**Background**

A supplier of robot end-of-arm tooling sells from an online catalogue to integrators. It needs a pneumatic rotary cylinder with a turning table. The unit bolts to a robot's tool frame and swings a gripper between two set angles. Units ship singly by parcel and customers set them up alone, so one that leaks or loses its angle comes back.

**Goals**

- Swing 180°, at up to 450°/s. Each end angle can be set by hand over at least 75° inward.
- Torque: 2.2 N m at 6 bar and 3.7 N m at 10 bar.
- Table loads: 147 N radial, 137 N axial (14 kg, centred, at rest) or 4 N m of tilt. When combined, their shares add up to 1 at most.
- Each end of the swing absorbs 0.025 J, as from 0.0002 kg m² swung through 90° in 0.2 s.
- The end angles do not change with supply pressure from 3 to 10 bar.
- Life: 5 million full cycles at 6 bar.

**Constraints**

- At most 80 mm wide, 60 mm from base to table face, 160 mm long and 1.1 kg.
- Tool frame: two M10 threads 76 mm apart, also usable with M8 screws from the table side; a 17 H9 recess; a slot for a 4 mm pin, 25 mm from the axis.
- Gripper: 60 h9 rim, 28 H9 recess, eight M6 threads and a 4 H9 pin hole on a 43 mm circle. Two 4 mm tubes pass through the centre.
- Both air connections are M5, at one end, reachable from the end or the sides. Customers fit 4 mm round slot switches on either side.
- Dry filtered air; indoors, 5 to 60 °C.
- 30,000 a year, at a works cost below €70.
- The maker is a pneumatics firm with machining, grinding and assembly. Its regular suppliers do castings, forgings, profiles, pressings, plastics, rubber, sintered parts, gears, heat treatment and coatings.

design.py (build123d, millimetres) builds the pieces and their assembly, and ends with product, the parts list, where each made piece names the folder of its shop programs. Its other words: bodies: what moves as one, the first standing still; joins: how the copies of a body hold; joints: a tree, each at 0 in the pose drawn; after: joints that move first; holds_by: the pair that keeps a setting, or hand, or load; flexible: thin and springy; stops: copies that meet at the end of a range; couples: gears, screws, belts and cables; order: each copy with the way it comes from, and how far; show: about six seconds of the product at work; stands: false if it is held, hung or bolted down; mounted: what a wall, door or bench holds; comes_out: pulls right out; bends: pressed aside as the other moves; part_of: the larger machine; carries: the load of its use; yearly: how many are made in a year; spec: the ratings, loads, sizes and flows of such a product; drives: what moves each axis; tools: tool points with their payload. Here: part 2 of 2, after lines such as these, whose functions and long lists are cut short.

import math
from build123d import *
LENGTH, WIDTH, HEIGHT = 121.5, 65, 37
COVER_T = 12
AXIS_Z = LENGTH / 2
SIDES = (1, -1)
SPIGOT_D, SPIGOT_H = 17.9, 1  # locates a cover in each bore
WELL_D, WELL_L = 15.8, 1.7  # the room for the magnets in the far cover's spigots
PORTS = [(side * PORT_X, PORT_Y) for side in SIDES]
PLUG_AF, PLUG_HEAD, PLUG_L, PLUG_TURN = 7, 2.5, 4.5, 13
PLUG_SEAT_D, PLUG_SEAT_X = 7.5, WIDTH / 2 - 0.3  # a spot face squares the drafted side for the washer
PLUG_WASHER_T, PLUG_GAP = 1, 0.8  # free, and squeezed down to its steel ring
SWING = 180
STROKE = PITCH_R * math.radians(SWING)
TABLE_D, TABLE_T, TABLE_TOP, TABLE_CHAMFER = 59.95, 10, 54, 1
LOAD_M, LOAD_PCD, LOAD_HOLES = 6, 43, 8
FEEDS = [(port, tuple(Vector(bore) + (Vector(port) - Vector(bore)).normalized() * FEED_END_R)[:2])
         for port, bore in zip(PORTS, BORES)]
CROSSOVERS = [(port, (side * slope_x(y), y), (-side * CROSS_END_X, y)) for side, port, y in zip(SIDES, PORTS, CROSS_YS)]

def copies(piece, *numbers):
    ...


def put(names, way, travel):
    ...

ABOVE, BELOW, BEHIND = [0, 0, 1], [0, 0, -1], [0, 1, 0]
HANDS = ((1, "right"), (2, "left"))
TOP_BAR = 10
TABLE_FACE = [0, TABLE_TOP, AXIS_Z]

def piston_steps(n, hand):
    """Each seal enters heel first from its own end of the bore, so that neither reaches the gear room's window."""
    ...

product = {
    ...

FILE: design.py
    "couples": [
        {"follows": "swing", "drive": "right stroke", "ratio": SWING / STROKE, "between": ["Pinion-1", "Rack piston-1"]},
        {"follows": "left stroke", "drive": "swing", "ratio": STROKE / SWING, "between": ["Rack piston-2", "Pinion-1"]},
    ],
    "stops": [
        {"joint": "swing", "at": 0, "between": ["Rack piston-1", "Stop screw-1"]},
        {"joint": "swing", "at": SWING, "between": ["Rack piston-2", "Stop screw-2"]},
    ],
    "bends": [[f"Bumper-{n}", f"Rack piston-{n}"] for n in (1, 2)],
    # One axis, worked by one 5/2 valve on the robot, at up to 450 degrees a second. Friction takes 15%: the two pistons give
    # 2 x 130 N (2.3 N m at the table) at the usual 6 bar, and 2 x 216 N (3.9 N m) at the 10 bar that the unit may be fed.
    "drives": [{"joint": "right stroke", "by": ["Body-1", "Rack piston-1"], "rated": 260, "peak": 432, "speed": 71}],
    # The payload is the 137 N axial limit as a centred mass at rest, not a mass to swing at full speed. Axial load / 137 N,
    # radial load / 147 N and tilt / 4 N m, the arm's acceleration included, may add up to 1.
    # The stops are rated for 0.025 J a stroke: 0.0002 kg m2 through 90 degrees in 0.2 s, or 0.005 kg m2 in 1 s, set by throttling
    # the exhaust. A load of more inertia needs shock absorbers on the tool frame
    "tools": [{"on": "Table-1", "at": TABLE_FACE, "payload_kg": 14}],
    # Bores, seals, guide rings and teeth are greased with lithium soap grease, NLGI 2.
    # With medium threadlocker: cover screws 1.5 N m, table screws 1.2, plate and magnet screws 0.8, retainer screws 0.6
    "order": [
        {"put": ["Body-1"]},
        put(["Small bearing outer ring-1", "Small bearing inner ring-1"], BEHIND, 40),
        *[step for n, hand in HANDS for step in piston_steps(n, hand)],
        {"group": "spindle", "steps": [
            {"put": ["Pinion-1"]},
            put(["Drive pin-1"], BEHIND, 15),
            put(["Large bearing outer ring-1", "Large bearing inner ring-1"], BEHIND, 15)]},
        # Timing: a nest on the body's stop end holds each piston by its lip's flat, the right face 2.21 and the left 30.49 deep.
        # The spindle is clocked by its drive pin, so that the table's pin hole will point to the zero tick
        put(["@spindle"], BEHIND, 40),
        put(["Retainer-1"], BEHIND, 15),
        put(copies("Retainer screw"), BEHIND, 20),
        put(["Table-1"], BEHIND, 15),
        put(copies("Table screw"), BEHIND, 25),
        {"group": "stop cover", "steps": [{"put": ["Stop cover-1"]}, put(["Cover gasket-1"], BELOW, 10)]},
        put(["@stop cover"], ABOVE, 15),
        {"group": "far cover", "steps": [
            {"put": ["Far cover-1"]},
            put(["Channel seal-1"], BELOW, 10),
            put(["Channel plate-1"], BELOW, 10),
            put(copies("Plate screw"), BELOW, 15),
            put(["Cover gasket-2"], ABOVE, 10)]},
        put(["@far cover"], BELOW, 15),
        put(copies("Cover screw"), BELOW, 125),
        {"group": "right stop", "steps": [{"put": ["Stop screw-1"]}, put(["Bumper-1"], BELOW, 15)]},
        put(["@right stop"], ABOVE, 20),
        {"group": "left stop", "steps": [{"put": ["Stop screw-2"]}, put(["Bumper-2"], BELOW, 15)]},
        put(["@left stop"], ABOVE, 20),
        *[put([f"Sealing washer-{n}", f"Sealing washer ring-{n}"], ABOVE, 30) for n in (1, 2)],
        put(copies("Flange nut", 1, 2), ABOVE, 30),
        *[put(copies(piece, n), [side, 0, 0], 10) for n, side in enumerate(SIDES, 1) for piece in ("Plug washer", "Port plug")],
    ],
    "show": [
        {"move": {"right stroke": STROKE}, "seconds": 1.6},
        {"move": {"right stroke": STROKE}, "seconds": 0.5},
        {"move": {"right stroke": 0}, "seconds": 1.6},
        {"move": {"right stroke": 0}, "seconds": 0.5},
        {"move": {"right stroke": STROKE}, "seconds": 0.9},
        {"move": {"right stroke": 0}, "seconds": 0.9},
    ],
    "carries": [{"on": ["Table-1"], "newtons": 147}, {"on": ["Table-1"], "newtons": 137, "way": BEHIND}],
    "stands": False,
    "mounted": ["Body-1"],
    "part_of": "robot end-of-arm tool",
    "spec": {
        "size": [2 * (PLUG_SEAT_X + PLUG_GAP + PLUG_HEAD), TABLE_TOP, 146],
        "grams": 1010,
        "mates": [["Body-1", "M10"], ["Stop cover-1", "M5"], ["Table-1", "M6"], ["Table-1", f"PCD {LOAD_PCD}"]],
        "loads": [{"in": "Body-1", "bar": TOP_BAR}, {"joint": "swing", "newton_metres": 3.7},
                  {"on": "Table-1", "newtons": 134, "way": BEHIND, "at": [round(TABLE_D / 2), TABLE_TOP, AXIS_Z]}],  # 4 N m of tilt
        "work": [{"drive": "right stroke", "by": "fluid", "out": "swing", "travel": SWING, "newtons": 3700, "rated": 509}],
        "flows": [{"of": "air", "bar": TOP_BAR, "in": [*port, LENGTH - 1], "out": [*mouth, z], "bore": 2}
                  for port, near, far in zip(PORTS, FEEDS, CROSSOVERS)
                  for mouth, z in ((near[-1], LENGTH - COVER_T - SPIGOT_H), (far[-1], COVER_T + SPIGOT_H - WELL_L))],
    },
}
